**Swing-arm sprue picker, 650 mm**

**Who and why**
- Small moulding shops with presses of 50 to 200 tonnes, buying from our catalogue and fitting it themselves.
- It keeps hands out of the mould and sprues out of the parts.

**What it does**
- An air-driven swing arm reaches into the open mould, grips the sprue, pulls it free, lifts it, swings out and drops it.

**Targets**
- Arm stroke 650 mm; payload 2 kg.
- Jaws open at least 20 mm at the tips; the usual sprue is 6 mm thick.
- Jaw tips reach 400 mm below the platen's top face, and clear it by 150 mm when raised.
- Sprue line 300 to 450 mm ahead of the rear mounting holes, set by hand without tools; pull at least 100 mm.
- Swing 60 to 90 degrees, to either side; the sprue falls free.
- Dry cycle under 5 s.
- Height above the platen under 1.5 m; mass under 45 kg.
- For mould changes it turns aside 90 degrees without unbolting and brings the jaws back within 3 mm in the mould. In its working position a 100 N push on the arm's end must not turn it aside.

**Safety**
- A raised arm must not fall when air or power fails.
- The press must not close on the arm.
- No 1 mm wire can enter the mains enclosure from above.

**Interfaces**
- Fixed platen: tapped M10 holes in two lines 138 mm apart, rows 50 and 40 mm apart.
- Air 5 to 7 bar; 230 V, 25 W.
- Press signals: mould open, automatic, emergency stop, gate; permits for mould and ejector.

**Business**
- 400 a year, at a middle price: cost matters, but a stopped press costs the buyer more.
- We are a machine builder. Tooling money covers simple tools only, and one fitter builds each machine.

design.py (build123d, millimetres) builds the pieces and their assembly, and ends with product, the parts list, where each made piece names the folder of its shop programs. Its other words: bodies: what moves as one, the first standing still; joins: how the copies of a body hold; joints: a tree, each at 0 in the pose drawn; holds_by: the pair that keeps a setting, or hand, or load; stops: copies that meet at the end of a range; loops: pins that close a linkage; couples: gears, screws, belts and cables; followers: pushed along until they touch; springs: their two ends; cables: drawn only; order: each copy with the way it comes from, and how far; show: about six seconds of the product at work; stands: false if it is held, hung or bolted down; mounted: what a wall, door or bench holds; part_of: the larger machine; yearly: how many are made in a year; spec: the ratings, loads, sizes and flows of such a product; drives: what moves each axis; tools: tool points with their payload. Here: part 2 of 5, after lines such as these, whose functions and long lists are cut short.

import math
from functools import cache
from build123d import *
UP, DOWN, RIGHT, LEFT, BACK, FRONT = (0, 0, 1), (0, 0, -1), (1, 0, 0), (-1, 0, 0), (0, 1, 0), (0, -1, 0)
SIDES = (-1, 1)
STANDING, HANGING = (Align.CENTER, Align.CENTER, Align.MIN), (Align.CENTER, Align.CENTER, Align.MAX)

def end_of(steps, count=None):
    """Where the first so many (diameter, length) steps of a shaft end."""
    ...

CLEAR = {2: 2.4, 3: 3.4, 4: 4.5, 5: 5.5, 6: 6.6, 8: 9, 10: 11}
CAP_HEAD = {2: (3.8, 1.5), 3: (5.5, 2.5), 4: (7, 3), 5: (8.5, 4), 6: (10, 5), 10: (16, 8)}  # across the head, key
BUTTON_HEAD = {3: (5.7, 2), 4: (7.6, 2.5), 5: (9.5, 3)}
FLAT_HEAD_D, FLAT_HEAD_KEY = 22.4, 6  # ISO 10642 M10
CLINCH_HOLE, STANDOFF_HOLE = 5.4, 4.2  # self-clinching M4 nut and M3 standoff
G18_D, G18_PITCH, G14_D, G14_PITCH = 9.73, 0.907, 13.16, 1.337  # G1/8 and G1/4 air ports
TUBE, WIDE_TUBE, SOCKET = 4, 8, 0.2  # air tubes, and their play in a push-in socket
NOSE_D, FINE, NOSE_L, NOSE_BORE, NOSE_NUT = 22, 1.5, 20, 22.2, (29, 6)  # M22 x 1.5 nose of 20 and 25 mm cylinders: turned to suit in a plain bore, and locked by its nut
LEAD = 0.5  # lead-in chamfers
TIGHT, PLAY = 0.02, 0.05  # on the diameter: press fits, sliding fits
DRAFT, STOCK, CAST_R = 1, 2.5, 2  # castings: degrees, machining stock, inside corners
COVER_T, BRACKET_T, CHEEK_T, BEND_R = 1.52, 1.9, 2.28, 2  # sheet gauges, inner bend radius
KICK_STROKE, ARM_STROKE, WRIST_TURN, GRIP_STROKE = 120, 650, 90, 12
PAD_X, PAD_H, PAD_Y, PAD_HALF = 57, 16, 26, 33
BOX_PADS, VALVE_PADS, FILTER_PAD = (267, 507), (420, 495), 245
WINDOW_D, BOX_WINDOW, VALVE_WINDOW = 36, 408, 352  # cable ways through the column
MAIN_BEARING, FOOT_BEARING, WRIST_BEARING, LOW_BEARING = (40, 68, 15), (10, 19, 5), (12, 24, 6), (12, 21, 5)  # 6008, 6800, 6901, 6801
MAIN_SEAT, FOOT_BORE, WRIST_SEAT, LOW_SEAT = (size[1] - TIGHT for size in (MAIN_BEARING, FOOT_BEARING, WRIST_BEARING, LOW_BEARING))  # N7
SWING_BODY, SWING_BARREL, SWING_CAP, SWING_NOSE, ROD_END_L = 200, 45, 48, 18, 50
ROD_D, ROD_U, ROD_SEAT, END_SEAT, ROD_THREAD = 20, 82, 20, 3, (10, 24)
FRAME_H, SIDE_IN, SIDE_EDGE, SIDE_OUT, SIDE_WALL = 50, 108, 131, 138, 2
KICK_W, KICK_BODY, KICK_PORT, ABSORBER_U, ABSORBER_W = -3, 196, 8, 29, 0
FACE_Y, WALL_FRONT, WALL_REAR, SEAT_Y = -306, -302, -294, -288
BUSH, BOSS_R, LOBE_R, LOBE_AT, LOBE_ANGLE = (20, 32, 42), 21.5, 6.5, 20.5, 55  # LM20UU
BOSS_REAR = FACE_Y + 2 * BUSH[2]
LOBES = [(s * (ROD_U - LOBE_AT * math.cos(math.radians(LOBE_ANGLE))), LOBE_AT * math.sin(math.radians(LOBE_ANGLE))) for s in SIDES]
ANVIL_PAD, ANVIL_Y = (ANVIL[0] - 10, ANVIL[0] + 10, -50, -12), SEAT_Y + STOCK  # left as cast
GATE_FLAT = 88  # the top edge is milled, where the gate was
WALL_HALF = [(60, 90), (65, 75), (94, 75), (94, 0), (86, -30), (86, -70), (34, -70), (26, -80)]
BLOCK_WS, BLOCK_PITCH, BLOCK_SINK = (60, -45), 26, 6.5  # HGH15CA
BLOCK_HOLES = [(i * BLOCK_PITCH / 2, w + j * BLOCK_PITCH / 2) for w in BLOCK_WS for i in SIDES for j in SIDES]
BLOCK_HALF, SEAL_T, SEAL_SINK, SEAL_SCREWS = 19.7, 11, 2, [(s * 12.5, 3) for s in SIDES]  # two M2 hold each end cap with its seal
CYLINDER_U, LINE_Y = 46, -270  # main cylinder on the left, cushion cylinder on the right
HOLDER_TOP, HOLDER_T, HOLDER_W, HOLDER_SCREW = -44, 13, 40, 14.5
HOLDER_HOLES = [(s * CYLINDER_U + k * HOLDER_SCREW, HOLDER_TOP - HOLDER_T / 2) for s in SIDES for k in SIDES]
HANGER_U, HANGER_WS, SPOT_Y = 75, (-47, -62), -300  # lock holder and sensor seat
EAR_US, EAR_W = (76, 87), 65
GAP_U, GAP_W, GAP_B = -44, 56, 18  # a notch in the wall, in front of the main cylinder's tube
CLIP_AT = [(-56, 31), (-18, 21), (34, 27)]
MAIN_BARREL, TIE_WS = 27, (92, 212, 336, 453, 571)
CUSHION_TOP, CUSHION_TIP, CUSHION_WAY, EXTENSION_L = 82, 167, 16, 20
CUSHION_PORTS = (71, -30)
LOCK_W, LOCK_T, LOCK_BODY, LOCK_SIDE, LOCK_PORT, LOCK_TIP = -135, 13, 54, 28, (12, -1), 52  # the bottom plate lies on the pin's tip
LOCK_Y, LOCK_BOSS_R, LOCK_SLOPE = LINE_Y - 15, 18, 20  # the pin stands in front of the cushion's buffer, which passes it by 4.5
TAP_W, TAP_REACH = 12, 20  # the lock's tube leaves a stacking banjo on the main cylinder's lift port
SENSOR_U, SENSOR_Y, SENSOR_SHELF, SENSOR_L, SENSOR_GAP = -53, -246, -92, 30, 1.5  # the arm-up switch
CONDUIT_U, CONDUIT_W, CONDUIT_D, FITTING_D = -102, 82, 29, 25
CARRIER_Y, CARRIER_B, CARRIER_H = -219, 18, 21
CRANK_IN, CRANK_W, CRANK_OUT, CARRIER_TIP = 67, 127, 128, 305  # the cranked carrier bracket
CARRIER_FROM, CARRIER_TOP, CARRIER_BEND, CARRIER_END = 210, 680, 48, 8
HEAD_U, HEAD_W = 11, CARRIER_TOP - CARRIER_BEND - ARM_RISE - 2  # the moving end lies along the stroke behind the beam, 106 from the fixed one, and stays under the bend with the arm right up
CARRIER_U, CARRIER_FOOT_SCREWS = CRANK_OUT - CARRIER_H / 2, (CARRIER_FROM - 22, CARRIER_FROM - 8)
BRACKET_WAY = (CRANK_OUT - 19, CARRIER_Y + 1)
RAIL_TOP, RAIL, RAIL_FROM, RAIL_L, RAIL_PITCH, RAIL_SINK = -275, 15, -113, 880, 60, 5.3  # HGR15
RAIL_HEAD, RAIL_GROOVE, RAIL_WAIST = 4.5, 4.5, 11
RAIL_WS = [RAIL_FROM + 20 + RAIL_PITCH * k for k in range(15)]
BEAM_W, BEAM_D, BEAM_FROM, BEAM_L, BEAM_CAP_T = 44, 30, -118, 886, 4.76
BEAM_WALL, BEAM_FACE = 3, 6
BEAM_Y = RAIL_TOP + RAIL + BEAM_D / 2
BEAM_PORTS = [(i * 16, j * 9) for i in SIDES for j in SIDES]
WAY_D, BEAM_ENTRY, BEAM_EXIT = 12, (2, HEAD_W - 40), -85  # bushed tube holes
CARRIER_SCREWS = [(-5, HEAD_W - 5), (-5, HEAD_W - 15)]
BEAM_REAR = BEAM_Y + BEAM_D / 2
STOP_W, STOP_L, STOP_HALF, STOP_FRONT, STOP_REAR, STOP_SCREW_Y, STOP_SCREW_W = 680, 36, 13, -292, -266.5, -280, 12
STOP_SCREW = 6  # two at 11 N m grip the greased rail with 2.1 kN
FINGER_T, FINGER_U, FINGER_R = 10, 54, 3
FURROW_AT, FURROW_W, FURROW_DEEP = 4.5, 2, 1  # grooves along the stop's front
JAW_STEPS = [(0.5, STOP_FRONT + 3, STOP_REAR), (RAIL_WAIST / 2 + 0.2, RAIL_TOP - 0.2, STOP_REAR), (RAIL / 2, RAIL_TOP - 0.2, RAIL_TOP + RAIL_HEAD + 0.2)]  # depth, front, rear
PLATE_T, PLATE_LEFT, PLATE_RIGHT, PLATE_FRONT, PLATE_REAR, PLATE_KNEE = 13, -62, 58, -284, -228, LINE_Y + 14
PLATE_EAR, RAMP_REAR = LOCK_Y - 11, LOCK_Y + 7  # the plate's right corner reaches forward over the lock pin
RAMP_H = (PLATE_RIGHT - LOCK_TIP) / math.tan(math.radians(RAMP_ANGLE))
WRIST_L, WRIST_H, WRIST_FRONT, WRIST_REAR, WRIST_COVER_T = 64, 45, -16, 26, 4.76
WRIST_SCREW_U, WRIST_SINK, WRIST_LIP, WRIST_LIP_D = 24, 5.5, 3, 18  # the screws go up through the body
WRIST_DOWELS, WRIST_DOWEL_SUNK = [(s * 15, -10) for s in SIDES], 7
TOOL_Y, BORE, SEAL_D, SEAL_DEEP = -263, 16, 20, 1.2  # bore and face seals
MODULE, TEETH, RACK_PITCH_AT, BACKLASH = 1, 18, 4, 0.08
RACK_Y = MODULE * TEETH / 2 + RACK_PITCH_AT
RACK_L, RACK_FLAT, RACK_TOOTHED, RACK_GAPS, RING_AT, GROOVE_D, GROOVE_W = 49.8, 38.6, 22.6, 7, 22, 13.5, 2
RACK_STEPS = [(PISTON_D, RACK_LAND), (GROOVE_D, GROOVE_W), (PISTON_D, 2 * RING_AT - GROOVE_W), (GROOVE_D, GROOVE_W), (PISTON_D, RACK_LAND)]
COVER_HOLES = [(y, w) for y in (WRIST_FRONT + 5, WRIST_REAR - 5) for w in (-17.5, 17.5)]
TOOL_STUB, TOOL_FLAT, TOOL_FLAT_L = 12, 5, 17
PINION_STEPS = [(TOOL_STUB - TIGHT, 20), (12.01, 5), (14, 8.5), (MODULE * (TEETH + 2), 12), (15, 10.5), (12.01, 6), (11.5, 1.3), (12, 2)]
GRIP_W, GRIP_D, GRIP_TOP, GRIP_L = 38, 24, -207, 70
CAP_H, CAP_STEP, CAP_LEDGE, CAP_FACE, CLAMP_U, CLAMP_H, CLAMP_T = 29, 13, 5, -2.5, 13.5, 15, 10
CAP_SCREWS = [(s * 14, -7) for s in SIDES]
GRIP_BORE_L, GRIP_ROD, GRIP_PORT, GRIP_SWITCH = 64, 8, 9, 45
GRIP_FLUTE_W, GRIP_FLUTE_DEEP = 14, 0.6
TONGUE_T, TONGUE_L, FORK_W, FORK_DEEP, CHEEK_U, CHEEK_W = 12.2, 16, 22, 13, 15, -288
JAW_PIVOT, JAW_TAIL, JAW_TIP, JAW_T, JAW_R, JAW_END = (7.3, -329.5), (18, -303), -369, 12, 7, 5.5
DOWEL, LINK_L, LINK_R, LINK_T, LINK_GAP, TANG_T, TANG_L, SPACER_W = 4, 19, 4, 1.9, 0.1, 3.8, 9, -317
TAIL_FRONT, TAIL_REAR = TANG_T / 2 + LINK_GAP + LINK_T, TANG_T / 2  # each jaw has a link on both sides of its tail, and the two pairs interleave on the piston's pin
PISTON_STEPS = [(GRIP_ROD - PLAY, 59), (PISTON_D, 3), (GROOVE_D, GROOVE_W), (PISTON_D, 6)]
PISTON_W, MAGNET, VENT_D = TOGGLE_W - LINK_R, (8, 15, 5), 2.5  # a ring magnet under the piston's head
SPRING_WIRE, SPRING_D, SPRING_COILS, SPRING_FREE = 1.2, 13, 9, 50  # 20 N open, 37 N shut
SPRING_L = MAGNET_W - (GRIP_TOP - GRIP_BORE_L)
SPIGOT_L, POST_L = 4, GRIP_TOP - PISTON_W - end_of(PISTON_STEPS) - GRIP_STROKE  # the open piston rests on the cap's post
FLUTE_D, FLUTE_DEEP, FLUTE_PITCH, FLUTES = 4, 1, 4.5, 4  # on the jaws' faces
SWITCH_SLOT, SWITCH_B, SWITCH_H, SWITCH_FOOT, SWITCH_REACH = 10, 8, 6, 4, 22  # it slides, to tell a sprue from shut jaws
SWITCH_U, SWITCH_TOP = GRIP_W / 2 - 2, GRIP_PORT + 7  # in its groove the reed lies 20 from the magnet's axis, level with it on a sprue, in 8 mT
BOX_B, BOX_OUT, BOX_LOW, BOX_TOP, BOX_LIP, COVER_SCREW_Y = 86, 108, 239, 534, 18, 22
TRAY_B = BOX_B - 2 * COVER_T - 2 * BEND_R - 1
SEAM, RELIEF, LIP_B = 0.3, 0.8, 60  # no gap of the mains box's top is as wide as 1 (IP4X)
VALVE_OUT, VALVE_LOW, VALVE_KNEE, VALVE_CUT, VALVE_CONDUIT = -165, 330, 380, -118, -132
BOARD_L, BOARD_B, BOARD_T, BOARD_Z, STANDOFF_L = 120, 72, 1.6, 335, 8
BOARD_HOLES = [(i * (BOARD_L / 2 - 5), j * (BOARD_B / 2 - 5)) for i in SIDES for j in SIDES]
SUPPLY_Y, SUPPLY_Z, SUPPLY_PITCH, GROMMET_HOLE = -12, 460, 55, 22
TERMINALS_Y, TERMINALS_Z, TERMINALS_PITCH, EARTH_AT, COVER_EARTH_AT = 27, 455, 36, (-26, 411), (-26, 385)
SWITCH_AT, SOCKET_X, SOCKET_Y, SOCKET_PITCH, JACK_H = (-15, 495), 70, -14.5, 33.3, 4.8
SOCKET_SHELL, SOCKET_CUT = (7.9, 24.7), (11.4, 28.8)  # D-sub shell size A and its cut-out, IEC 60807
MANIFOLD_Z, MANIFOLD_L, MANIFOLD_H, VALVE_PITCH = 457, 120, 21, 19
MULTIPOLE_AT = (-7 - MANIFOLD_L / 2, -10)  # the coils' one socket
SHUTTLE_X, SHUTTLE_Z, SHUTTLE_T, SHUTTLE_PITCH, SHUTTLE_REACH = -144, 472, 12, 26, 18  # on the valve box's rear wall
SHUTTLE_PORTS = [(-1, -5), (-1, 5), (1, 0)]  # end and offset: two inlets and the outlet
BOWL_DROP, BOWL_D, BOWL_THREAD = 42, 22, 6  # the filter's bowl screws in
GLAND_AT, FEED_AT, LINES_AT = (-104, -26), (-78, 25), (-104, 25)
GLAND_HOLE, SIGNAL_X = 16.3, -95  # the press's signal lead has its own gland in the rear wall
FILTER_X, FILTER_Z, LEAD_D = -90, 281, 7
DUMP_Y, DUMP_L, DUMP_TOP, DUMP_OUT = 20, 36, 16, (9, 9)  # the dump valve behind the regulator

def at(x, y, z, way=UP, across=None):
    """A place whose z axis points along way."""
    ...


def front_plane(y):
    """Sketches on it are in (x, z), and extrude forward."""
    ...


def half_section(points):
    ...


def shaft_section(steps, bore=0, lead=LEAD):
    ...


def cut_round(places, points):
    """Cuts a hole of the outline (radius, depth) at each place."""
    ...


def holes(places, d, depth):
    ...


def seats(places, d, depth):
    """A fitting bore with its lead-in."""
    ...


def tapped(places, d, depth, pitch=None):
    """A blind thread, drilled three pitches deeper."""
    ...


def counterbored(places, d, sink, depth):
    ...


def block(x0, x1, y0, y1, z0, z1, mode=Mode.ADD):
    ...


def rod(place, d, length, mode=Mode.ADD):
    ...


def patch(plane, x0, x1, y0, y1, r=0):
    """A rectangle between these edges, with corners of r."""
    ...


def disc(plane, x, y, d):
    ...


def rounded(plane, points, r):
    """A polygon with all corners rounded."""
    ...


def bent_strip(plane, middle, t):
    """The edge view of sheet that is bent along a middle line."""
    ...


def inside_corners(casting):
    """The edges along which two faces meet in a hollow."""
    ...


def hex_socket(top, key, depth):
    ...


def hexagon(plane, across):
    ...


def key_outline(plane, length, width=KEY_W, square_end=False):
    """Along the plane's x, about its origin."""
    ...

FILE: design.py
def make_flow_elbow(tube):
    """The banjo of a flow control; the tube leaves along x."""
    with BuildPart() as part:
        rod(at(0, 0, 4), 13, 15)
        rod(at(0, 0, 12, RIGHT), tube + 6, 26)
        holes([at(0, 0, 19)], 9, 15)
        holes([at(26, 0, 12, RIGHT)], tube + SOCKET, 14)
        holes([at(26, 0, 12, RIGHT)], 3.5, 26)
    return part.part


def make_port_extension():
    with BuildPart() as part:
        rod(at(0, 0, 0, DOWN), G18_D, 5)
        extrude(hexagon(Plane.XY, 12), EXTENSION_L)
        holes([at(0, 0, EXTENSION_L)], G18_D, 6.5)
        holes([at(0, 0, EXTENSION_L)], 4, EXTENSION_L + 5)
    return part.part


def make_lift_tap():
    """The hollow bolt of a stacking banjo: a flow control screws into its head.."""
    with BuildPart() as part:
        rod(at(0, 0, 0, DOWN), G18_D, 5)
        rod(at(0, 0, 0), 9, TAP_W)
        extrude(hexagon(Plane.XY.offset(TAP_W), 14), EXTENSION_L - TAP_W)
        holes([at(0, 0, EXTENSION_L)], G18_D, 6.5)
        holes([at(0, 0, EXTENSION_L)], 5, EXTENSION_L + 5)
        holes([at(4.5, 0, TAP_W / 2, RIGHT)], 2.5, 4.5)
    return part.part


def make_tap_banjo():
    """The lock's tube leaves along x.."""
    mouth = at(TAP_REACH, 0, TAP_W / 2, RIGHT)
    with BuildPart() as part:
        rod(at(0, 0, 0), 14, TAP_W)
        rod(at(0, 0, TAP_W / 2, RIGHT), TUBE + 6, TAP_REACH)
        holes([at(0, 0, TAP_W)], 9, TAP_W)
        holes([mouth], TUBE + SOCKET, 12)
        holes([mouth], 2.5, TAP_REACH)
    return part.part


def make_push_in_elbow(needle=False):
    """M5, for 4 mm tube, which leaves along x; with a needle it is a flow control."""
    with BuildPart() as part:
        rod(at(0, 0, 0, DOWN), 5, 4)
        extrude(hexagon(Plane.XY, 8), 4)
        rod(at(0, 0, 4), 8, 11 if needle else 9)
        rod(at(0, 0, 9, RIGHT), 9, 15)
        holes([at(15, 0, 9, RIGHT)], TUBE + SOCKET, 9)
        holes([at(15, 0, 9, RIGHT), at(0, 0, -4, DOWN)], 2.5, 15)
        if needle:
            extrude(hexagon(Plane.XY.offset(15), 7), 2)
            rod(at(0, 0, 17), 3, 2)
            rod(at(0, 0, 19), 6, 3)
    return part.part


def make_band_switch():
    """It lies on the barrel, with a notch for its band."""
    with BuildPart() as part:
        block(SWING_BARREL / 2, SWING_BARREL / 2 + 9, -5, 5, -9, 17)
        rod(at(0, 0, 0), SWING_BARREL + 1, 8, Mode.SUBTRACT)
    return part.part


def make_cable_tie():
    """Round the main cylinder and the tube in front of it."""
    reach = MAIN_BARREL / 2 + WIDE_TUBE + 0.3
    with BuildPart() as part:
        for grow, mode in ((1, Mode.ADD), (0, Mode.SUBTRACT)):
            with BuildSketch():
                Circle(MAIN_BARREL / 2 + grow)
                with BuildLine():
                    Polyline((-10 - grow, -8 - grow), (-3.2 - grow, -reach - grow), (3.2 + grow, -reach - grow), (10 + grow, -8 - grow), close=True)
                make_face()
            extrude(amount=2.4, both=True, mode=mode)
        block(-2.5, 2.5, -reach - 3.7, -reach - 0.2, -3, 3)
    return part.part


def make_bundle_tie(d):
    """Round a bundle of tubes that runs along z."""
    with BuildPart() as part:
        Cylinder(d / 2 + 1, 4.8)
        block(-2.5, 2.5, -d / 2 - 3.7, -d / 2, -3, 3)
        Cylinder(d / 2, 6, mode=Mode.SUBTRACT)
    return part.part


def make_tube_clip():
    """A push-mount tie: the peg goes down from z = 0, the tubes run along x."""
    with BuildPart() as part:
        extrude(patch(Plane.YZ, -8, 8, 0, 14, 4), 2.4, both=True)
        extrude(patch(Plane.YZ, -6.8, 6.8, 1.2, 12.8, 3), 2.4, both=True, mode=Mode.SUBTRACT)
        wall = WALL_REAR - WALL_FRONT + 0.2
        revolve(half_section([(0, 0), (2.2, 0), (2.2, -wall), (2.7, -wall), (1.6, -wall - 3), (0, -wall - 3)]), Axis.Z)  # split peg with a barb
        block(-3, 3, -0.8, 0.8, -wall - 3, -1, Mode.SUBTRACT)
    return part.part


# ======== Carriage

def carriage_pads(front):
    """The raised faces that are machined, as (u0, u1, w0, w1)."""
    if front:
        return [(-25, 25, 32, 85), (-22, 22, -68, -26), (-13, 40, -17, 9), (-92, -68, 56, 73), (68, 92, 56, 73)]
    return [(-20, 20, 38, 82), (-20, 20, -67, -23), (-83, -26, -66, -38), (26, 83, -66, -38)]


@cache
def carriage_casting():
    """Parted at the wall's front face, with stock on pads and bosses."""
    parting = front_plane(WALL_FRONT)
    with BuildPart() as part:
        extrude(rounded(parting, WALL_HALF + [(-u, w) for u, w in reversed(WALL_HALF)], 5), WALL_REAR - WALL_FRONT, dir=BACK, taper=DRAFT)
        for s, lobe in zip(SIDES, LOBES):
            for outline in (disc(parting, s * ROD_U, 0, 2 * BOSS_R), disc(parting, *lobe, 2 * LOBE_R)):
                extrude(outline, WALL_FRONT - FACE_Y + STOCK, dir=FRONT, taper=DRAFT)
                extrude(outline, BOSS_REAR - WALL_FRONT + STOCK, dir=BACK, taper=DRAFT)
        for pad in carriage_pads(True):
            extrude(patch(parting, *pad, 4), WALL_FRONT - FACE_Y + STOCK, dir=FRONT, taper=3 * DRAFT)
        for pad in (*carriage_pads(False), ANVIL_PAD):
            extrude(patch(front_plane(WALL_REAR), *pad, 4), SEAT_Y - WALL_REAR + STOCK, dir=BACK, taper=3 * DRAFT)
        fillet(inside_corners(part.part), CAST_R)
    return part.part


def make_carriage():
    with BuildPart() as part:
        add(carriage_casting())
        block(-SIDE_OUT, SIDE_OUT, FACE_Y, BOSS_REAR, -SIDE_OUT, GATE_FLAT, Mode.INTERSECT)
        for u0, u1, w0, w1 in carriage_pads(False):
            block(u0, u1, SEAT_Y, BOSS_REAR, w0, w1, Mode.SUBTRACT)
        with BuildSketch(front_plane(SEAT_Y)):
            SlotCenterPoint((GAP_U, GATE_FLAT), (GAP_U, GAP_W + GAP_B / 2), GAP_B)
        extrude(amount=SEAT_Y - FACE_Y, mode=Mode.SUBTRACT)
        for y, way in ((FACE_Y, FRONT), (BOSS_REAR, BACK)):
            seats([at(s * ROD_U, y, 0, way) for s in SIDES], BUSH[1], BUSH[2])
            tapped([at(u, y, w, way) for u, w in LOBES], 4, 9)
        counterbored([at(u, FACE_Y, w, FRONT) for u, w in BLOCK_HOLES], 4, BLOCK_SINK, SEAT_Y - FACE_Y)
        counterbored([at(u, FACE_Y, w, FRONT) for u, w in HOLDER_HOLES + [(HANGER_U, w) for w in HANGER_WS]], 5, SPOT_Y - FACE_Y, SEAT_Y - FACE_Y)
        holes([at(u, FACE_Y, w, FRONT) for u, w in [(s * u, EAR_W) for s in SIDES for u in EAR_US] + [(-HANGER_U, w) for w in HANGER_WS]], 5, SEAT_Y - FACE_Y)
        holes([at(0, FACE_Y, KICK_W, FRONT)], 8, SEAT_Y - FACE_Y)
        holes([at(u, FACE_Y, w, FRONT) for u, w in CLIP_AT], CLEAR[4], SEAT_Y - FACE_Y)
        holes([at(CYLINDER_U, FACE_Y, w, FRONT) for w in CUSHION_PORTS], CUSHION_WAY, SEAT_Y - FACE_Y)  # the cushion's flow controls pass here
    return part.part


def make_cylinder_holder():
    """About the cylinder's axis, its top at z = 0."""
    half = LINE_Y - SEAT_Y
    with BuildPart() as part:
        with BuildSketch() as outline:
            Rectangle(HOLDER_W, 2 * half)
            fillet(outline.vertices().group_by(Axis.Y)[-1], 10)
        extrude(amount=-HOLDER_T)
        seats([at(0, 0, 0)], NOSE_BORE, HOLDER_T)
        tapped([at(s * HOLDER_SCREW, -half, -HOLDER_T / 2, FRONT) for s in SIDES], 5, 14.5)
    return part.part


def make_lock_holder():
    """About the lock pin's axis, which is x."""
    seat, top, slope = SEAT_Y - LOCK_Y, HANGER_WS[0] + 6 - LOCK_W, math.radians(LOCK_SLOPE)
    heel = -LOCK_BOSS_R * math.cos(slope), LOCK_BOSS_R * math.sin(slope)
    knee = heel[1] + (seat - heel[0]) / math.tan(slope)
    with BuildPart() as part:
        with BuildSketch(Plane.YZ) as outline:
            Circle(LOCK_BOSS_R)
            Polygon(heel, (0, 0), (LOCK_BOSS_R, 0), (LOCK_BOSS_R, top), (seat, top), (seat, knee), align=None)
            fillet(outline.vertices().filter_by(lambda v: abs(v.Y - knee) < 0.01), 20)
        extrude(amount=LOCK_T / 2, both=True)
        seats([at(LOCK_T / 2, 0, 0, RIGHT)], NOSE_BORE, LOCK_T)
        tapped([at(0, seat, w - LOCK_W, FRONT) for w in HANGER_WS], 5, 14.5)
    return part.part


def make_sensor_seat():
    t = BRACKET_T
    with BuildPart() as part:
        extrude(bent_strip(Plane.YZ.offset(-HANGER_U), [(SEAT_Y + t / 2, HANGER_WS[0] + 7), (SEAT_Y + t / 2, SENSOR_SHELF - t / 2), (SENSOR_Y, SENSOR_SHELF - t / 2)], t), 8, both=True)
        extrude(patch(Plane.XY.offset(SENSOR_SHELF), -HANGER_U - 8, SENSOR_U + 9, SENSOR_Y - 9, SENSOR_Y + 9, 3), -t)
        holes([at(-HANGER_U, SEAT_Y, w, FRONT) for w in HANGER_WS], CLEAR[5], t)
        holes([at(SENSOR_U, SENSOR_Y, SENSOR_SHELF)], 8.5, t)
    return part.part


def make_conduit_bracket():
    t, inner, outer = BRACKET_T, -EAR_US[0] + 7, -EAR_US[1] - 7
    with BuildPart() as part:
        extrude(bent_strip(Plane.YZ.offset(inner), [(FACE_Y - t / 2, EAR_W - 8), (FACE_Y - t / 2, CONDUIT_W - t / 2), (LINE_Y, CONDUIT_W - t / 2)], t), inner - outer, dir=LEFT)
        extrude(patch(Plane.XY.offset(CONDUIT_W), CONDUIT_U - 22, inner, LINE_Y - 22, LINE_Y + 22, 4), -t)
        holes([at(CONDUIT_U, LINE_Y, CONDUIT_W)], FITTING_D + 0.5, t)
        holes([at(-u, FACE_Y - t, EAR_W, FRONT) for u in EAR_US], CLEAR[5], t)
    return part.part


def make_carrier_bracket():
    t, near, far = BRACKET_T, CARRIER_Y - CARRIER_B / 2 - 2, CARRIER_Y + CARRIER_B / 2 + 3
    inner, outer, low, high = CRANK_IN - t / 2, CRANK_OUT + t / 2, WALL_HALF[1][1] + 6, CRANK_W - 10
    with BuildPart() as part:
        extrude(bent_strip(front_plane(far), [(inner, low), (inner, CRANK_W), (outer, CRANK_W), (outer, CARRIER_TIP)], t), far - near, dir=FRONT)
        extrude(bent_strip(Plane.XY.offset(low), [(inner, near), (inner, FACE_Y - t / 2), (EAR_US[1] + 8, FACE_Y - t / 2)], t), high - low, dir=UP)
        block(CRANK_IN + BEND_R + 1, EAR_US[1] + 8, FACE_Y - t, FACE_Y, EAR_W - 8, low)
        lip = near - BEND_R - t / 2 - 1
        extrude(bent_strip(Plane.XY.offset(CRANK_W + 7), [(outer, near), (outer, lip), (CRANK_OUT - CARRIER_H + 1, lip)], t), CARRIER_TIP - CRANK_W - 7, dir=UP)
        with BuildSketch(front_plane(near - 2)):
            Polygon((CRANK_OUT - CARRIER_H, CARRIER_TIP - 40), (CRANK_OUT - 7, CARRIER_TIP), (CRANK_OUT - CARRIER_H, CARRIER_TIP), align=None)
        extrude(amount=3 * t, mode=Mode.SUBTRACT)
        holes([at(u, FACE_Y - t, EAR_W, FRONT) for u in EAR_US], CLEAR[5], t)
        holes([at(*BRACKET_WAY, CRANK_W + t / 2)], WAY_D, t)
        holes([at(CRANK_OUT + t, CARRIER_Y, w, RIGHT) for w in CARRIER_FOOT_SCREWS], CLINCH_HOLE, t)
    return part.part


def carrier_end(u, w):
    """The collar on which the last link hinges; it runs up from (u, w)."""
    with BuildSketch(Plane((u, CARRIER_Y, w), BACK, UP)) as sleeve:
        RectangleRounded(CARRIER_B, CARRIER_H, 2)
        Rectangle(CARRIER_B - 6, CARRIER_H - 5, mode=Mode.SUBTRACT)
    extrude(sleeve.sketch, CARRIER_END)


def make_carrier_foot():
    with BuildPart() as part:
        carrier_end(CARRIER_U, CARRIER_FROM)
        block(CRANK_OUT - 3, CRANK_OUT, CARRIER_Y - CARRIER_B / 2 + 2, CARRIER_Y + CARRIER_B / 2 - 2, CARRIER_FOOT_SCREWS[0] - 6, CARRIER_FROM)
        holes([at(CRANK_OUT, CARRIER_Y, w, RIGHT) for w in CARRIER_FOOT_SCREWS], CLEAR[4], 3)
    return part.part


def make_carrier_head():
    """Its side flange lies on the beam's rear face."""
    u, low = CARRIER_SCREWS[-1]
    with BuildPart() as part:
        carrier_end(HEAD_U, HEAD_W - CARRIER_END)
        block(u - 5, HEAD_U + CARRIER_H / 2 - 2, BEAM_REAR, BEAM_REAR + 3, low - 5, HEAD_W)
        holes([at(u, BEAM_REAR + 3, w, BACK) for u, w in CARRIER_SCREWS], CLEAR[4], 3)
    return part.part


def make_conduit_fitting():
    """Its M25 x 1.5 stub goes down from z = 0."""
    with BuildPart() as part:
        revolve(shaft_section([(38, 26), (36, 16)], lead=1.5), Axis.Z)
        with Locations((0, 0, 4)):  # grip ribs
            with PolarLocations(18.5, 8, start_angle=22.5):
                Box(2.4, 2.4, 18, align=STANDING)
        block(-7, 7, -20.5, -16, 27, 37)  # the clip that locks the conduit
        rod(at(0, 0, 0, DOWN), FITTING_D, 11)
        cut_round([at(0, 0, 42)], [(CONDUIT_D / 2 + 0.3, 0), (CONDUIT_D / 2 + 0.3, 30), (10.5, 30), (10.5, 53)])
    return part.part


def make_ball_bushing():
    bore, outer, length = BUSH
    with BuildPart() as part:
        revolve(shaft_section([(outer, length)], bore=bore + 0.02), Axis.Z)
    return part.part


# ======== Arm

def rail_section(grow=0):
    """HGR15, its top on y = 0."""
    with BuildSketch() as sketch:
        with Locations((0, RAIL / 2)):
            Rectangle(RAIL + 2 * grow, RAIL + 2 * grow)
        with Locations(*[(s * (RAIL_WAIST / 2 + grow + 2), RAIL_HEAD + RAIL_GROOVE / 2) for s in SIDES]):
            Rectangle(4, RAIL_GROOVE - 2 * grow, mode=Mode.SUBTRACT)
    return sketch.sketch


def make_rail():
    with BuildPart() as part:
        extrude(rail_section(), RAIL_L)
        cut_round([at(0, 0, w - RAIL_FROM, FRONT) for w in RAIL_WS], [(3.75, 0), (3.75, RAIL_SINK), (2.25, RAIL_SINK), (2.25, RAIL)])
    return part.part


def make_rail_block():
    top = SEAT_Y - RAIL_TOP
    with BuildPart() as part:
        block(-17, 17, top, RAIL - 4.3, -BLOCK_HALF, BLOCK_HALF)
        extrude(rail_section(0.03), 20, both=True, mode=Mode.SUBTRACT)
        holes([at(i * BLOCK_PITCH / 2, top, j * BLOCK_PITCH / 2, FRONT) for i in SIDES for j in SIDES], 4, 6)
        holes([at(u, y, s * BLOCK_HALF, (0, 0, s)) for u, y in SEAL_SCREWS for s in SIDES], 2, 4)
    return part.part


def make_block_seal():
    with BuildPart() as part:
        extrude(patch(Plane.XY, -16.5, 16.5, SEAT_Y - RAIL_TOP + 0.5, RAIL - 4.3, 1.5), SEAL_T)
        extrude(rail_section(0.1), SEAL_T, mode=Mode.SUBTRACT)
        counterbored([at(u, y, SEAL_T) for u, y in SEAL_SCREWS], 2, SEAL_SINK, SEAL_T)
    return part.part


def beam_section():
    with BuildSketch() as sketch:
        RectangleRounded(BEAM_W, BEAM_D, 2)
        RectangleRounded(BEAM_W - 2 * BEAM_WALL, BEAM_D - 2 * BEAM_FACE, 1, mode=Mode.SUBTRACT)  # the walls that take threads are thicker
        with Locations(*BEAM_PORTS):
            RectangleRounded(9, 9, 3)
            Circle(2.1, mode=Mode.SUBTRACT)
    return sketch.sketch


def make_beam():
    with BuildPart() as part:
        extrude(beam_section(), BEAM_L)
        holes([at(u, y, 0, DOWN) for u, y in BEAM_PORTS], 5, 16)
        holes([at(u, y, BEAM_L) for u, y in BEAM_PORTS[::2]], 5, 16)
        holes([at(0, -BEAM_D / 2, w - BEAM_FROM, FRONT) for w in RAIL_WS], 4, BEAM_FACE)
        holes([at(u, BEAM_D / 2, w - BEAM_FROM, BACK) for u, w in CARRIER_SCREWS], 4, BEAM_FACE)
        holes([at(BEAM_ENTRY[0], BEAM_D / 2, BEAM_ENTRY[1] - BEAM_FROM, BACK)], WAY_D, BEAM_FACE)
        holes([at(BEAM_W / 2, 0, BEAM_EXIT - BEAM_FROM, RIGHT)], WAY_D, BEAM_W / 3)
    return part.part


def make_beam_cap():
    """Its tongue lies over the rail's end, and keeps the down stop on the rail."""
    half = [(STOP_HALF, RAIL_TOP - BEAM_Y), (BEAM_W / 2, -BEAM_D / 2), (BEAM_W / 2, BEAM_D / 2)]
    with BuildPart() as part:
        extrude(rounded(Plane.XY, half + [(-u, y) for u, y in reversed(half)], 2), BEAM_CAP_T)
        holes([at(u, y, BEAM_CAP_T) for u, y in BEAM_PORTS[::2]], CLEAR[5], BEAM_CAP_T)
    return part.part


def stop_jaw(side):
    """Half of the clamp on the rail's head: the halves meet at a heel in front, and the screws draw the lips shut."""
    block(0, side * STOP_HALF, STOP_FRONT, STOP_REAR, -STOP_L / 2, STOP_L / 2)
    for depth, front, rear in JAW_STEPS:
        block(0, side * depth, front, rear, -STOP_L / 2, STOP_L / 2, Mode.SUBTRACT)
    block(side * FURROW_AT, side * (FURROW_AT + FURROW_W), STOP_FRONT, STOP_FRONT + FURROW_DEEP, -STOP_L / 2, STOP_L / 2, Mode.SUBTRACT)


def make_down_stop():
    with BuildPart() as part:
        with BuildSketch(front_plane(STOP_REAR)) as outline:
            with Locations(((STOP_HALF + FINGER_U) / 2 - 2, 0)):
                Rectangle(FINGER_U - STOP_HALF + 4, FINGER_T)
            fillet(outline.vertices().group_by(Axis.X)[-1], FINGER_R)
        extrude(amount=STOP_REAR - STOP_FRONT)
        stop_jaw(1)
        holes([at(STOP_HALF, STOP_SCREW_Y, s * STOP_SCREW_W, RIGHT) for s in SIDES], CLEAR[STOP_SCREW], STOP_HALF)
    return part.part


def make_stop_clamp():
    with BuildPart() as part:
        stop_jaw(-1)
        holes([at(0, STOP_SCREW_Y, s * STOP_SCREW_W, RIGHT) for s in SIDES], STOP_SCREW, STOP_HALF)
    return part.part


def make_bottom_plate():
    """Its top is z = 0."""
    with BuildPart() as part:
        extrude(rounded(Plane.XY, [(PLATE_LEFT, PLATE_FRONT), (36, PLATE_EAR), (PLATE_RIGHT, PLATE_EAR), (PLATE_RIGHT, PLATE_KNEE), (26, PLATE_REAR), (-26, PLATE_REAR), (PLATE_LEFT, SENSOR_Y + 7)], 5), -PLATE_T)
        with BuildSketch(front_plane(RAMP_REAR)):
            Polygon((LOCK_TIP, 0), (PLATE_RIGHT, -RAMP_H), (PLATE_RIGHT, 0), align=None)
        extrude(amount=RAMP_REAR - PLATE_EAR, mode=Mode.SUBTRACT)
        counterbored([at(u, BEAM_Y + y, -PLATE_T, DOWN) for u, y in BEAM_PORTS], 5, 6, PLATE_T)
        holes([at(s * WRIST_SCREW_U, TOOL_Y, 0) for s in SIDES], 5, PLATE_T)
        seats([at(u, TOOL_Y + y, -PLATE_T, DOWN) for u, y in WRIST_DOWELS], DOWEL + 0.1, WRIST_DOWEL_SUNK)
        holes([at(0, TOOL_Y, -PLATE_T, DOWN)], SEAL_D, 5)  # room for the pinion's end
        holes([at(-CYLINDER_U, LINE_Y, 0)], 10, PLATE_T)
    return part.part


# ======== Wrist

def make_wrist_body():
    """About the pinion's axis, at the height of the rack's."""
    half = WRIST_H / 2
    with BuildPart() as part:
        block(-WRIST_L / 2, WRIST_L / 2, WRIST_FRONT, WRIST_REAR, -half, half)
        seats([at(0, 0, half)], WRIST_SEAT, WRIST_BEARING[2])
        seats([at(0, 0, half - WRIST_BEARING[2])], LOW_SEAT, WRIST_H - WRIST_BEARING[2] - WRIST_LIP)
        holes([at(0, 0, half)], WRIST_LIP_D, WRIST_H)
        counterbored([at(s * WRIST_SCREW_U, 0, -half, DOWN) for s in SIDES], 5, WRIST_SINK, WRIST_H)
        seats([at(u, y, half) for u, y in WRIST_DOWELS], DOWEL - TIGHT, WRIST_DOWEL_SUNK)
        for s in SIDES:
            cut_round([at(s * WRIST_L / 2, RACK_Y, 0, (s, 0, 0))], [(SEAL_D / 2, 0), (SEAL_D / 2, SEAL_DEEP), (BORE / 2 + LEAD, SEAL_DEEP), (BORE / 2, SEAL_DEEP + LEAD), (BORE / 2, WRIST_L / 2)])
            tapped([at(s * WRIST_L / 2, y, w, (s, 0, 0)) for y, w in COVER_HOLES], 4, 8.5)
    return part.part


def make_wrist_cover():
    """x along the wrist's depth; it stands on z = 0."""
    with BuildPart() as part:
        extrude(patch(Plane.XY, WRIST_FRONT, WRIST_REAR, -WRIST_H / 2, WRIST_H / 2, 2), WRIST_COVER_T)
        holes([at(y, w, WRIST_COVER_T) for y, w in COVER_HOLES], CLEAR[4], WRIST_COVER_T)
        holes([at(RACK_Y, 0, WRIST_COVER_T)], 5, WRIST_COVER_T)
    return part.part

def tooth_gap():
    """One involute gap, on +x."""
    pitch_r, pressure = MODULE * TEETH / 2, math.radians(20)
    base, root, tip = pitch_r * math.cos(pressure), pitch_r - 1.25 * MODULE, pitch_r + 1.2 * MODULE
    involute = lambda a: math.tan(a) - a
    half = lambda r: (math.pi * MODULE / 2 + BACKLASH) / (2 * pitch_r) - involute(pressure) + involute(math.acos(base / max(r, base)))
    flank = lambda s, r: (r * math.cos(half(r)), s * r * math.sin(half(r)))
    with BuildSketch() as sketch:
        with BuildLine():
            for s in SIDES:
                Spline(*(flank(s, base + (tip - base) * k / 5) for k in range(6)))
            Polyline(flank(-1, base), flank(-1, root), flank(1, root), flank(1, base))
            Line(flank(-1, tip), flank(1, tip))
        make_face()
    return sketch.sketch


def make_pinion():
    """The flat is timed to the teeth, so that the jaws stand square at both ends of the rack."""
    with BuildPart() as part:
        revolve(shaft_section(PINION_STEPS, lead=0.3), Axis.Z)
        with BuildSketch(Plane.XY.offset(end_of(PINION_STEPS, 3))):
            with PolarLocations(0, TEETH, start_angle=-WRIST_TURN / 2):
                add(tooth_gap())
        extrude(amount=PINION_STEPS[3][1], mode=Mode.SUBTRACT)
        block(-TOOL_STUB, TOOL_STUB, -TOOL_STUB, -TOOL_FLAT, 0, TOOL_FLAT_L, Mode.SUBTRACT)
    return part.part


def make_rack_piston():
    """Along z; the teeth face -y."""
    step, middle = math.pi * MODULE, RACK_L / 2
    flare = lambda depth: step / 4 + BACKLASH / 2 - depth * math.tan(math.radians(20))
    with BuildPart() as part:
        revolve(shaft_section(RACK_STEPS), Axis.Z)
        block(-BORE, BORE, -BORE, -RACK_PITCH_AT - MODULE, middle - RACK_FLAT / 2, middle + RACK_FLAT / 2, Mode.SUBTRACT)
        for s in SIDES:  # run-outs, down to the root
            block(-BORE, BORE, -BORE, 1.25 * MODULE - RACK_PITCH_AT, middle + s * RACK_TOOTHED / 2, middle + s * RACK_FLAT / 2, Mode.SUBTRACT)
        with BuildSketch(Plane((0, 0, middle), BACK, RIGHT)):
            with GridLocations(0, step, 1, RACK_GAPS):
                Polygon(*[(depth - RACK_PITCH_AT, s * flare(depth)) for depth, s in ((-MODULE, -1), (1.25 * MODULE, -1), (1.25 * MODULE, 1), (-MODULE, 1))], align=None)
        extrude(amount=BORE, both=True, mode=Mode.SUBTRACT)
    return part.part


# ======== Gripper

def make_gripper_cap():
    """Shuts the gripper's bore, and is the fixed half of the clamp on the pinion's stub."""
    w, d = GRIP_W / 2, GRIP_D / 2
    with BuildPart() as part:
        block(-w, w, -d, d, 0, CAP_H)
        block(-w, w, -d, CAP_FACE, CAP_STEP, CAP_H, Mode.SUBTRACT)
        extrude(patch(Plane.XY.offset(CAP_STEP), -TOOL_STUB / 2, TOOL_STUB / 2, -GRIP_D, TOOL_STUB / 2, TOOL_STUB / 2 - 0.01), CAP_H, mode=Mode.SUBTRACT)
        for s in SIDES:
            extrude(patch(Plane.XY.offset(CAP_LEDGE), s * 9.5, s * GRIP_W, -GRIP_D, CAP_FACE, 3.5), CAP_H, mode=Mode.SUBTRACT)
        rod(at(0, 0, 0, DOWN), BORE - PLAY, SPIGOT_L)
        rod(at(0, 0, 0, DOWN), BORE - 3, POST_L)
        holes([at(u, y, CAP_LEDGE) for u, y in CAP_SCREWS], CLEAR[4], CAP_LEDGE)
        holes([at(s * CLAMP_U, d, CAP_H - CLAMP_H / 2, BACK) for s in SIDES], 4, d - CAP_FACE)
    return part.part


def make_stub_clamp():
    with BuildPart() as part:
        extrude(patch(Plane.XY, -GRIP_W / 2 - 2, GRIP_W / 2 + 2, -CLAMP_H / 2, CLAMP_H / 2, 1), CLAMP_T)
        holes([at(s * CLAMP_U, 0, 0, DOWN) for s in SIDES], CLEAR[4], CLAMP_T)
    return part.part


def make_gripper_body():
    """Its top is z = 0."""
    end = -GRIP_L - TONGUE_L
    with BuildPart() as part:
        extrude(patch(Plane.XY, -GRIP_W / 2, GRIP_W / 2, -GRIP_D / 2, GRIP_D / 2), -GRIP_L)
        for s in SIDES:
            block(-GRIP_FLUTE_W / 2, GRIP_FLUTE_W / 2, s * (GRIP_D / 2 - GRIP_FLUTE_DEEP), s * GRIP_D, -GRIP_L, 0, Mode.SUBTRACT)
        block(-GRIP_W / 2, GRIP_W / 2, -TONGUE_T / 2, TONGUE_T / 2, end, -GRIP_L)
        extrude(patch(Plane.XZ, -FORK_W / 2, FORK_W / 2, end - FORK_W, end + FORK_DEEP, 3.5), GRIP_D, both=True, mode=Mode.SUBTRACT)
        cut_round([at(0, 0, 0)], [(SEAL_D / 2, 0), (SEAL_D / 2, SEAL_DEEP), (BORE / 2 + LEAD, SEAL_DEEP), (BORE / 2, SEAL_DEEP + LEAD), (BORE / 2, GRIP_BORE_L), (GRIP_ROD / 2, GRIP_BORE_L), (GRIP_ROD / 2, -end)])
        tapped([at(u, y, 0) for u, y in CAP_SCREWS], 4, 8.5)
        holes([at(s * CHEEK_U, TONGUE_T / 2, CHEEK_W - GRIP_TOP, BACK) for s in SIDES], CLEAR[3], TONGUE_T)
        holes([at(GRIP_W / 2, 0, -GRIP_PORT, RIGHT)], 5, GRIP_W / 2)
        holes([at(-GRIP_W / 2, 0, 3 - GRIP_BORE_L, LEFT)], VENT_D, GRIP_W / 2)  # vents the spring's room
        extrude(key_outline(Plane((SWITCH_U, 0, -(SWITCH_TOP + GRIP_L) / 2), UP, RIGHT), GRIP_L - SWITCH_TOP, SWITCH_B + 0.2), GRIP_W, mode=Mode.SUBTRACT)
        tapped([at(SWITCH_U, 0, -GRIP_SWITCH, RIGHT)], 3, 5)
    return part.part


def make_gripper_piston():
    with BuildPart() as part:
        revolve(shaft_section(PISTON_STEPS), Axis.Z)
        for s in SIDES:
            block(-GRIP_ROD, GRIP_ROD, s * TANG_T / 2, s * GRIP_ROD, 0, TANG_L, Mode.SUBTRACT)
        holes([at(0, TANG_T / 2, LINK_R, BACK)], DOWEL - TIGHT, TANG_T)
    return part.part


def make_gripper_spring():
    with BuildPart() as part:
        revolve(shaft_section([(SPRING_D, SPRING_L)], bore=SPRING_D - 2 * SPRING_WIRE, lead=0), Axis.Z)
    return part.part


def make_side_plate():
    """In (u, w) from the line of the jaws' pivots."""
    w0, half = JAW_PIVOT[1], GRIP_W / 2 + 0.5
    top = GRIP_TOP - GRIP_L - 0.5 - w0
    with BuildPart() as part:
        half_outline = [(12.5, -2), (half, 21), (half, top - 6), (half - 7, top)]
        extrude(rounded(Plane.XY, [(9, -8.5), *half_outline, *[(-u, w) for u, w in reversed(half_outline)], (-9, -8.5)], 4), CHEEK_T)
        holes([at(u, w, CHEEK_T) for u, w in ((-JAW_PIVOT[0], 0), (JAW_PIVOT[0], 0), (0, SPACER_W - w0))], DOWEL - TIGHT, CHEEK_T)
        holes([at(s * CHEEK_U, CHEEK_W - w0, CHEEK_T) for s in SIDES], CLEAR[3], CHEEK_T)
        holes([at(u, w - w0, CHEEK_T) for u, w in ((0, -293), (0, -308), (-14, -307), (14, -307))], 3, CHEEK_T)  # oil holes
    return part.part


def make_jaw():
    """The right jaw, in (u, w) from its pivot; its tail is stepped on both sides for the links."""
    tail, tip, face = Vector(JAW_TAIL) - Vector(JAW_PIVOT), JAW_TIP - JAW_PIVOT[1], 0.05 - JAW_PIVOT[0]
    with BuildPart() as part:
        with BuildSketch() as outline:
            SlotCenterPoint(tail / 2, tail, 2 * JAW_R - 1)
            Polygon((face, -9), (face, tip), (face + JAW_END, tip), (face + JAW_END + 2, -12), (4, -3), (-5.5, -2), align=None)
            fillet(outline.vertices().filter_by(lambda v: -13 < v.Y < -2.5 and v.X > face + 0.1), 4)
            fillet(outline.vertices().filter_by(lambda v: abs(v.Y - tip) < 0.01 and v.X > face + 1), 2)
            with Locations(*[(face + FLUTE_DEEP - FLUTE_D / 2, tip + FLUTE_PITCH * (k + 0.75)) for k in range(FLUTES)]):
                Circle(FLUTE_D / 2, mode=Mode.SUBTRACT)
        extrude(amount=JAW_T / 2, both=True)
        for floor, out in ((TAIL_FRONT, JAW_T), (-TAIL_REAR, -JAW_T)):
            block(-2 * JAW_R, 3 * JAW_R, tail.Y - 9, 2 * tail.Y, floor, out, Mode.SUBTRACT)
        holes([at(0, 0, JAW_T / 2)], DOWEL + 0.1, JAW_T)
        holes([at(tail.X, tail.Y, JAW_T / 2)], DOWEL - TIGHT, JAW_T)
    return part.part


def make_link():
    with BuildPart() as part:
        with BuildSketch():
            with Locations((LINK_L / 2, 0)):
                SlotCenterToCenter(LINK_L, 2 * LINK_R)
            with Locations((0, 0), (LINK_L, 0)):
                Circle((DOWEL + 0.1) / 2, mode=Mode.SUBTRACT)
        extrude(amount=LINK_T)
    return part.part


def make_reed_switch():
    with BuildPart() as part:
        block(-SWITCH_SLOT, SWITCH_REACH, -SWITCH_B / 2, SWITCH_B / 2, 0, SWITCH_H)
        for width, floor in ((6, SWITCH_FOOT), (CLEAR[3], 0)):
            extrude(key_outline(Plane.XY.offset(floor), SWITCH_SLOT + width, width), SWITCH_H, mode=Mode.SUBTRACT)
    return part.part


# ======== Control box and valve box

def tray_holes(side, pads, window):
    face, way = side * PAD_X, (-side, 0, 0)
    holes([at(face, k * PAD_Y, z, way) for z in pads for k in SIDES], CLEAR[5], COVER_T)
    holes([at(face, 0, window, way)], GROMMET_HOLE, COVER_T)


BOX_SCREWS = [(k * COVER_SCREW_Y, z) for k in SIDES for z in (BOX_LOW + BOX_LIP - 6, BOX_TOP - BOX_LIP + 6)]
VALVE_SCREWS = [(k * COVER_SCREW_Y, z) for k in SIDES for z in (VALVE_KNEE + BOX_LIP - 6, BOX_TOP - BOX_LIP + 6)]
MANIFOLD_SCREWS = [(k * 13, MANIFOLD_Z + k * (MANIFOLD_L / 2 - 6)) for k in SIDES]
TERMINAL_SCREWS = [(TERMINALS_Y, TERMINALS_Z + s * TERMINALS_PITCH / 2) for s in SIDES]
GLANDS = [at(*GLAND_AT, VALVE_LOW, DOWN), at(SIGNAL_X, BOX_B / 2, VALVE_WINDOW, BACK)]  # mains, and the press's signals
SHUTTLE_XS = [SHUTTLE_X + s * SHUTTLE_PITCH / 2 for s in SIDES]
SOCKET_YS = [SOCKET_Y + s * SOCKET_PITCH / 2 for s in SIDES]


def make_control_tray():
    """It fills the cover from wall to wall; beside each lip two ears shut the corners."""
    t, half = COVER_T, BOX_B / 2 - COVER_T - SEAM
    back, lip, low, top = PAD_X + t / 2, BOX_OUT - 1.5 * t, BOX_LOW + t / 2, BOX_TOP - t / 2
    root = lip - BEND_R - t / 2 - t
    with BuildPart() as part:
        extrude(bent_strip(Plane.XZ, [(root, low), (back, low), (back, top), (root, top)], t), half, both=True)
        for z, edge in ((low, BOX_LOW + BOX_LIP), (top, BOX_TOP - BOX_LIP)):
            extrude(bent_strip(Plane.XZ, [(root, z), (lip, z), (lip, edge)], t), LIP_B / 2, both=True)
            for s in SIDES:
                with BuildSketch(Plane.XY.offset(z)) as ear:
                    add(patch(Plane.XY, root, BOX_OUT - t - SEAM, s * (LIP_B / 2 + RELIEF), s * half))
                    fillet(ear.vertices().group_by(Axis.X)[-1].sort_by(lambda v: abs(v.Y))[-1], BEND_R)
                extrude(amount=t / 2, both=True)
        tray_holes(1, BOX_PADS, BOX_WINDOW)
        holes([at(BOX_OUT - t, y, z, RIGHT) for y, z in BOX_SCREWS], CLINCH_HOLE, t)
        holes([at(PAD_X, y, BOARD_Z + z, LEFT) for z, y in BOARD_HOLES], STANDOFF_HOLE, t)
        holes([at(PAD_X, SUPPLY_Y, SUPPLY_Z + s * SUPPLY_PITCH / 2, LEFT) for s in SIDES], CLEAR[3], t)
        holes([at(PAD_X, y, z, LEFT) for y, z in (EARTH_AT, *TERMINAL_SCREWS)], CLINCH_HOLE, t)
        with BuildSketch(Plane.XY.offset(BOX_LOW)):
            with Locations((SOCKET_X, SOCKET_Y)):
                RectangleRounded(*SOCKET_CUT, 1)
                SlotCenterToCenter(SOCKET_PITCH, CLEAR[3], rotation=90)
        extrude(amount=t, mode=Mode.SUBTRACT)
    return part.part


def make_control_cover():
    (y, z), half, side = SWITCH_AT, (BOX_B - COVER_T) / 2, BOX_OUT - COVER_T / 2
    with BuildPart() as part:
        extrude(bent_strip(Plane.XY.offset(BOX_LOW), [(PAD_X + 1, -half), (side, -half), (side, half), (PAD_X + 1, half)], COVER_T), BOX_TOP - BOX_LOW, dir=UP)
        holes([at(BOX_OUT, y, z, RIGHT) for y, z in BOX_SCREWS], CLEAR[4], COVER_T)
        holes([at(BOX_OUT, *COVER_EARTH_AT, RIGHT)], 4, COVER_T)
        block(BOX_OUT - COVER_T, BOX_OUT, y - 6.45, y + 6.45, z - 9.6, z + 9.6, Mode.SUBTRACT)  # rocker switch, 19.2 x 12.9
        for z in range(BOARD_Z - 50, BOARD_Z - 20, 8):  # vents and the buzzer's way out, well under all that is live
            extrude(patch(Plane.YZ.offset(BOX_OUT), -20, 20, z, z + 3, 1.4), -COVER_T, mode=Mode.SUBTRACT)
    return part.part


def valve_corner():
    """The slanted corner under the valve box."""
    with BuildSketch(Plane.XZ) as corner:
        Polygon((VALVE_CUT, VALVE_LOW), (VALVE_OUT + 6, VALVE_KNEE - 5), (VALVE_OUT, VALVE_KNEE - 5), (VALVE_OUT, VALVE_LOW), align=None)
    return corner.sketch


def make_valve_tray():
    """With the box's rear wall."""
    t, rear = COVER_T, (BOX_B - COVER_T) / 2
    back, lip, low, top = -PAD_X - t / 2, VALVE_OUT + 1.5 * t, VALVE_LOW + t / 2, BOX_TOP - t / 2
    with BuildPart() as part:
        extrude(bent_strip(Plane.XY.offset(VALVE_LOW + 6), [(back, 0), (back, rear), (back - 8, rear)], t), BOX_TOP - VALVE_LOW - 12, dir=UP)
        block(back - 6, VALVE_OUT + t + 0.5, BOX_B / 2 - t, BOX_B / 2, VALVE_LOW, BOX_TOP)
        extrude(valve_corner(), -BOX_B, mode=Mode.SUBTRACT)
        extrude(bent_strip(Plane.XZ, [(lip, VALVE_KNEE + BOX_LIP), (lip, VALVE_KNEE), (VALVE_CUT, low), (back, low), (back, top), (lip, top), (lip, BOX_TOP - BOX_LIP)], t), TRAY_B / 2, both=True)
        tray_holes(-1, VALVE_PADS, VALVE_WINDOW)
        holes([at(VALVE_OUT + t, y, z, LEFT) for y, z in VALVE_SCREWS], CLINCH_HOLE, t)
        holes([at(-PAD_X, y, z, RIGHT) for y, z in MANIFOLD_SCREWS], CLINCH_HOLE, t)
        holes([at(x, BOX_B / 2, SHUTTLE_Z, BACK) for x in SHUTTLE_XS], CLINCH_HOLE, t)
        holes([at(VALVE_CONDUIT, 0, BOX_TOP)], FITTING_D + 0.5, t)
        holes(GLANDS, GLAND_HOLE, t)
        holes([at(*spot, VALVE_LOW, DOWN) for spot in (FEED_AT, LINES_AT)], GROMMET_HOLE, t)
    return part.part


def make_valve_cover():
    front, side = (COVER_T - BOX_B) / 2, VALVE_OUT + COVER_T / 2
    with BuildPart() as part:
        extrude(bent_strip(Plane.XY.offset(VALVE_LOW), [(-PAD_X - 1, front), (side, front), (side, BOX_B / 2)], COVER_T), BOX_TOP - VALVE_LOW, dir=UP)
        extrude(valve_corner(), BOX_B, both=True, mode=Mode.SUBTRACT)
        holes([at(VALVE_OUT, y, z, LEFT) for y, z in VALVE_SCREWS], CLEAR[4], COVER_T)
    return part.part


def make_control_board():
    with BuildPart() as part:
        with BuildSketch():
            Rectangle(BOARD_L, BOARD_B)
            with Locations(*BOARD_HOLES):
                Circle(1.6, mode=Mode.SUBTRACT)
        extrude(amount=BOARD_T)
    return part.part


def make_power_supply():
    """Stands on z = 0, its terminals at -x."""
    with BuildPart() as part:
        block(-39, 39, -25.5, 25.5, 0, 28)
        block(-39, -27, -25.5, 25.5, 14, 28, Mode.SUBTRACT)
        holes([at(s * SUPPLY_PITCH / 2, 0, 0, DOWN) for s in SIDES], 3, 6)
    return part.part


def make_mains_terminals():
    """Stands on z = 0, its three poles along x."""
    with BuildPart() as part:
        block(-TERMINALS_PITCH / 2 - 5, TERMINALS_PITCH / 2 + 5, -11, 11, 0, 3)
        block(-13, 13, -11, 11, 3, 28)
        holes([at(s * TERMINALS_PITCH / 2, 0, 3) for s in SIDES], CLEAR[4], 3)
    return part.part


def make_manifold():
    """Stands on z = 0, along x; the inlet is at -x."""
    with BuildPart() as part:
        block(-MANIFOLD_L / 2, MANIFOLD_L / 2, -20, 20, 0, MANIFOLD_H)
        holes([at(z - MANIFOLD_Z, y, MANIFOLD_H) for y, z in MANIFOLD_SCREWS], CLEAR[4], MANIFOLD_H)
        rod(at(-MANIFOLD_L / 2, 9, 13, LEFT), 14, 10)
        rod(at(MANIFOLD_L / 2, -8, 11, RIGHT), 13, 14)  # silencer
        holes([at(-MANIFOLD_L / 2 - 10, 9, 13, LEFT)], WIDE_TUBE + SOCKET, 14)
        block(2 * MULTIPOLE_AT[0] + MANIFOLD_L / 2, -MANIFOLD_L / 2, -20, 0, 0, MANIFOLD_H)  # the coils are wired to this socket inside the base
        rod(at(*MULTIPOLE_AT, MANIFOLD_H), 11, 6)
    return part.part


def make_valve(tube, outlets=SIDES, branches=()):
    with BuildPart() as part:
        block(-9, 9, -19, 19, 0, 24)
        for s in outlets:
            rod(at(0, s * 8, 24), tube + 6, 7)
        holes([at(0, s * 8, 31) for s in outlets], tube + SOCKET, 10)
        for x, y in branches:
            block(-3, 3, math.copysign(13, y), y, 27, 31)
            rod(at(x, y, 27), 8.5, 13)
            holes([at(x, y, 40)], TUBE + SOCKET, 9)
    return part.part


def make_shuttle_valve():
    """Lies on z = 0, its inlets at -x."""
    half = SHUTTLE_PITCH / 2
    with BuildPart() as part:
        extrude(patch(Plane.XY, -12, 12, -half - 4, half + 4, 4), SHUTTLE_T)
        for end, y in SHUTTLE_PORTS:
            rod(at(0, y, SHUTTLE_T / 2, (end, 0, 0)), 9, SHUTTLE_REACH)
        holes([at(end * SHUTTLE_REACH, y, SHUTTLE_T / 2, (end, 0, 0)) for end, y in SHUTTLE_PORTS], TUBE + SOCKET, 10)
        holes([at(0, s * half, SHUTTLE_T) for s in SIDES], CLEAR[4], SHUTTLE_T)
    return part.part


def make_valve_coil():
    with BuildPart() as part:
        extrude(patch(Plane.XZ, -8, 8, 2, 26, 2), 9.5, both=True)
    return part.part


def make_filter_regulator():
    """About its body's middle; the bracket lies against +x."""
    back = -PAD_X - FILTER_X
    with BuildPart() as part:
        extrude(patch(Plane.XY.offset(-22), -20, 20, -20, 20, 4), 42)
        rod(at(0, 0, 20), 30, 22)
        with Locations((0, 0, -22)):
            Cone(13, 17, 20, align=HANGING)
        holes([at(0, 0, -BOWL_DROP, DOWN)], BOWL_D, BOWL_THREAD)
        block(18, back, -20, 20, -20, 18)
        block(back - 2.5, back, -PAD_Y - 8, PAD_Y + 8, FILTER_PAD - FILTER_Z - 8, 18)
        holes([at(back - 2.5, s * PAD_Y, FILTER_PAD - FILTER_Z, LEFT) for s in SIDES], CLEAR[5], 2.5)
        rod(at(-20, 0, 4, LEFT), 50, 20)  # gauge
        rod(at(0, 0, 0, FRONT), 14, 28)  # inlet elbow, with the check valve
        rod(at(0, -28, 8, DOWN), 16, 24)
        holes([at(0, -28, -16, DOWN)], WIDE_TUBE + SOCKET, 12)
        holes([at(0, DUMP_Y, 0, BACK)], G14_D, 10)
    return part.part


def make_dump_valve():
    """Its G1/4 nipple goes into the regulator along -y."""
    with BuildPart() as part:
        extrude(patch(Plane.XY.offset(-20), -18, 18, 0, DUMP_L, 4), DUMP_TOP + 20)
        rod(at(0, 0, 0, FRONT), G14_D, 8)
        extrude(patch(front_plane(DUMP_L), -11, 11, -14, 14, 3), 20, dir=BACK)  # coil
        rod(at(0, DUMP_L - 10, -20, DOWN), 14, 18)  # silencer
        rod(at(*DUMP_OUT, DUMP_TOP), 14, 8)
        holes([at(*DUMP_OUT, DUMP_TOP + 8)], WIDE_TUBE + SOCKET, 12)
    return part.part


def make_filter_bowl():
    with BuildPart() as part:
        rod(at(0, 0, 0, DOWN), 24, 42)
        fillet(part.edges().sort_by(Axis.Z)[0], 4)
        rod(at(0, 0, 0), BOWL_D, BOWL_THREAD)
    return part.part


def make_pendant_socket():
    """D-sub 15; its flange lies on z = 0, inside the tray."""
    half = SOCKET_PITCH / 2
    with BuildPart() as part:
        extrude(patch(Plane.XY, -6.25, 6.25, -half - 3, half + 3, 1), 4)
        extrude(patch(Plane.XY, -5.35, 5.35, -13.75, 13.75, 2), 9)
        with BuildSketch():
            RectangleRounded(*SOCKET_SHELL, 2.5)
        extrude(amount=-6)
        holes([at(0, s * half, 4) for s in SIDES], 3, 4)
    return part.part


def make_jack_screw():
    with BuildPart() as part:
        extrude(hexagon(Plane.XY, 5), JACK_H)
        rod(at(0, 0, 0, DOWN), 3, 5.5)
        holes([at(0, 0, JACK_H)], 3, 4)
    return part.part


def make_pendant_plug():
    """Its hood hangs from z = 0, on the jack screws."""
    half = SOCKET_PITCH / 2
    with BuildPart() as part:
        extrude(patch(Plane.XY, -7.5, 7.5, -half - 4, half + 4, 2), -25)
        with BuildSketch():
            RectangleRounded(*(size + 1.4 for size in SOCKET_SHELL), 3.2)
            RectangleRounded(*(size + 0.4 for size in SOCKET_SHELL), 2.7, mode=Mode.SUBTRACT)
        extrude(amount=5.8)
        for s in SIDES:
            rod(at(0, s * half, 0), 3, 3)
    return part.part


def make_grommet():
    with BuildPart() as part:
        revolve(shaft_section([(GROMMET_HOLE + 3, 1.5), (GROMMET_HOLE, COVER_T), (GROMMET_HOLE + 3, 1.5)], bore=GROMMET_HOLE - 3), Axis.Z)
    return part.part


def make_lead_bush():
    """Soft; its sleeve goes down from z = 0."""
    with BuildPart() as part:
        rod(at(0, 0, 0), WAY_D + 2.5, 1.5)
        rod(at(0, 0, 0, DOWN), WAY_D + 0.4, BEAM_FACE)
        holes([at(0, 0, 1.5)], WAY_D - 1.6, BEAM_FACE + 1.5)
    return part.part


def make_gland():
    with BuildPart() as part:
        rod(at(0, 0, 0, DOWN), 16, 8)
        extrude(hexagon(Plane.XY, 19), 3.5)
        rod(at(0, 0, 3.5), 15.2, 2)
        extrude(hexagon(Plane.XY.offset(5.5), 19), 14)
        rod(at(0, 0, 19.5), 17, 5.5)
        holes([at(0, 0, 25)], LEAD_D, 33)
    return part.part


def make_rocker_switch():
    with BuildPart() as part:
        block(-10.5, 10.5, -7.5, 7.5, 0, 2)
        block(-8.3, 8.3, -5, 5, 2, 5)
        block(-9.5, 9.5, -6.35, 6.35, -11, 0)
        block(-3.9, 3.9, -2.4, 2.4, -17.1, -11)
    return part.part


# ======== Standard parts

def make_cap_screw(d, length):
    across, key = CAP_HEAD[d]
    with BuildPart() as part:
        revolve(half_section([(0, -length), (0.4 * d, -length), (d / 2, 0.1 * d - length), (d / 2, 0), (across / 2, 0), (across / 2, 0.9 * d), (across / 2 - 0.1 * d, d), (0, d)]), Axis.Z)
        hex_socket(d, key, 0.55 * d)
    return part.part


def make_button_screw(d, length):
    across, key = BUTTON_HEAD[d]
    with BuildPart() as part:
        revolve(half_section([(0, -length), (0.4 * d, -length), (d / 2, 0.1 * d - length), (d / 2, 0), (across / 2, 0), (across / 2, 0.08 * d), (0.4 * across, 0.3 * d), (0.65 * key, 0.55 * d), (0, 0.55 * d)]), Axis.Z)
        hex_socket(0.55 * d, key, 0.35 * d)
    return part.part


def make_flat_screw(length):
    with BuildPart() as part:
        revolve(half_section([(0, -length), (4, -length), (5, 1 - length), (5, 5 - FLAT_HEAD_D / 2), (FLAT_HEAD_D / 2, 0), (0, 0)]), Axis.Z)
        hex_socket(0, FLAT_HEAD_KEY, 4.4)
    return part.part
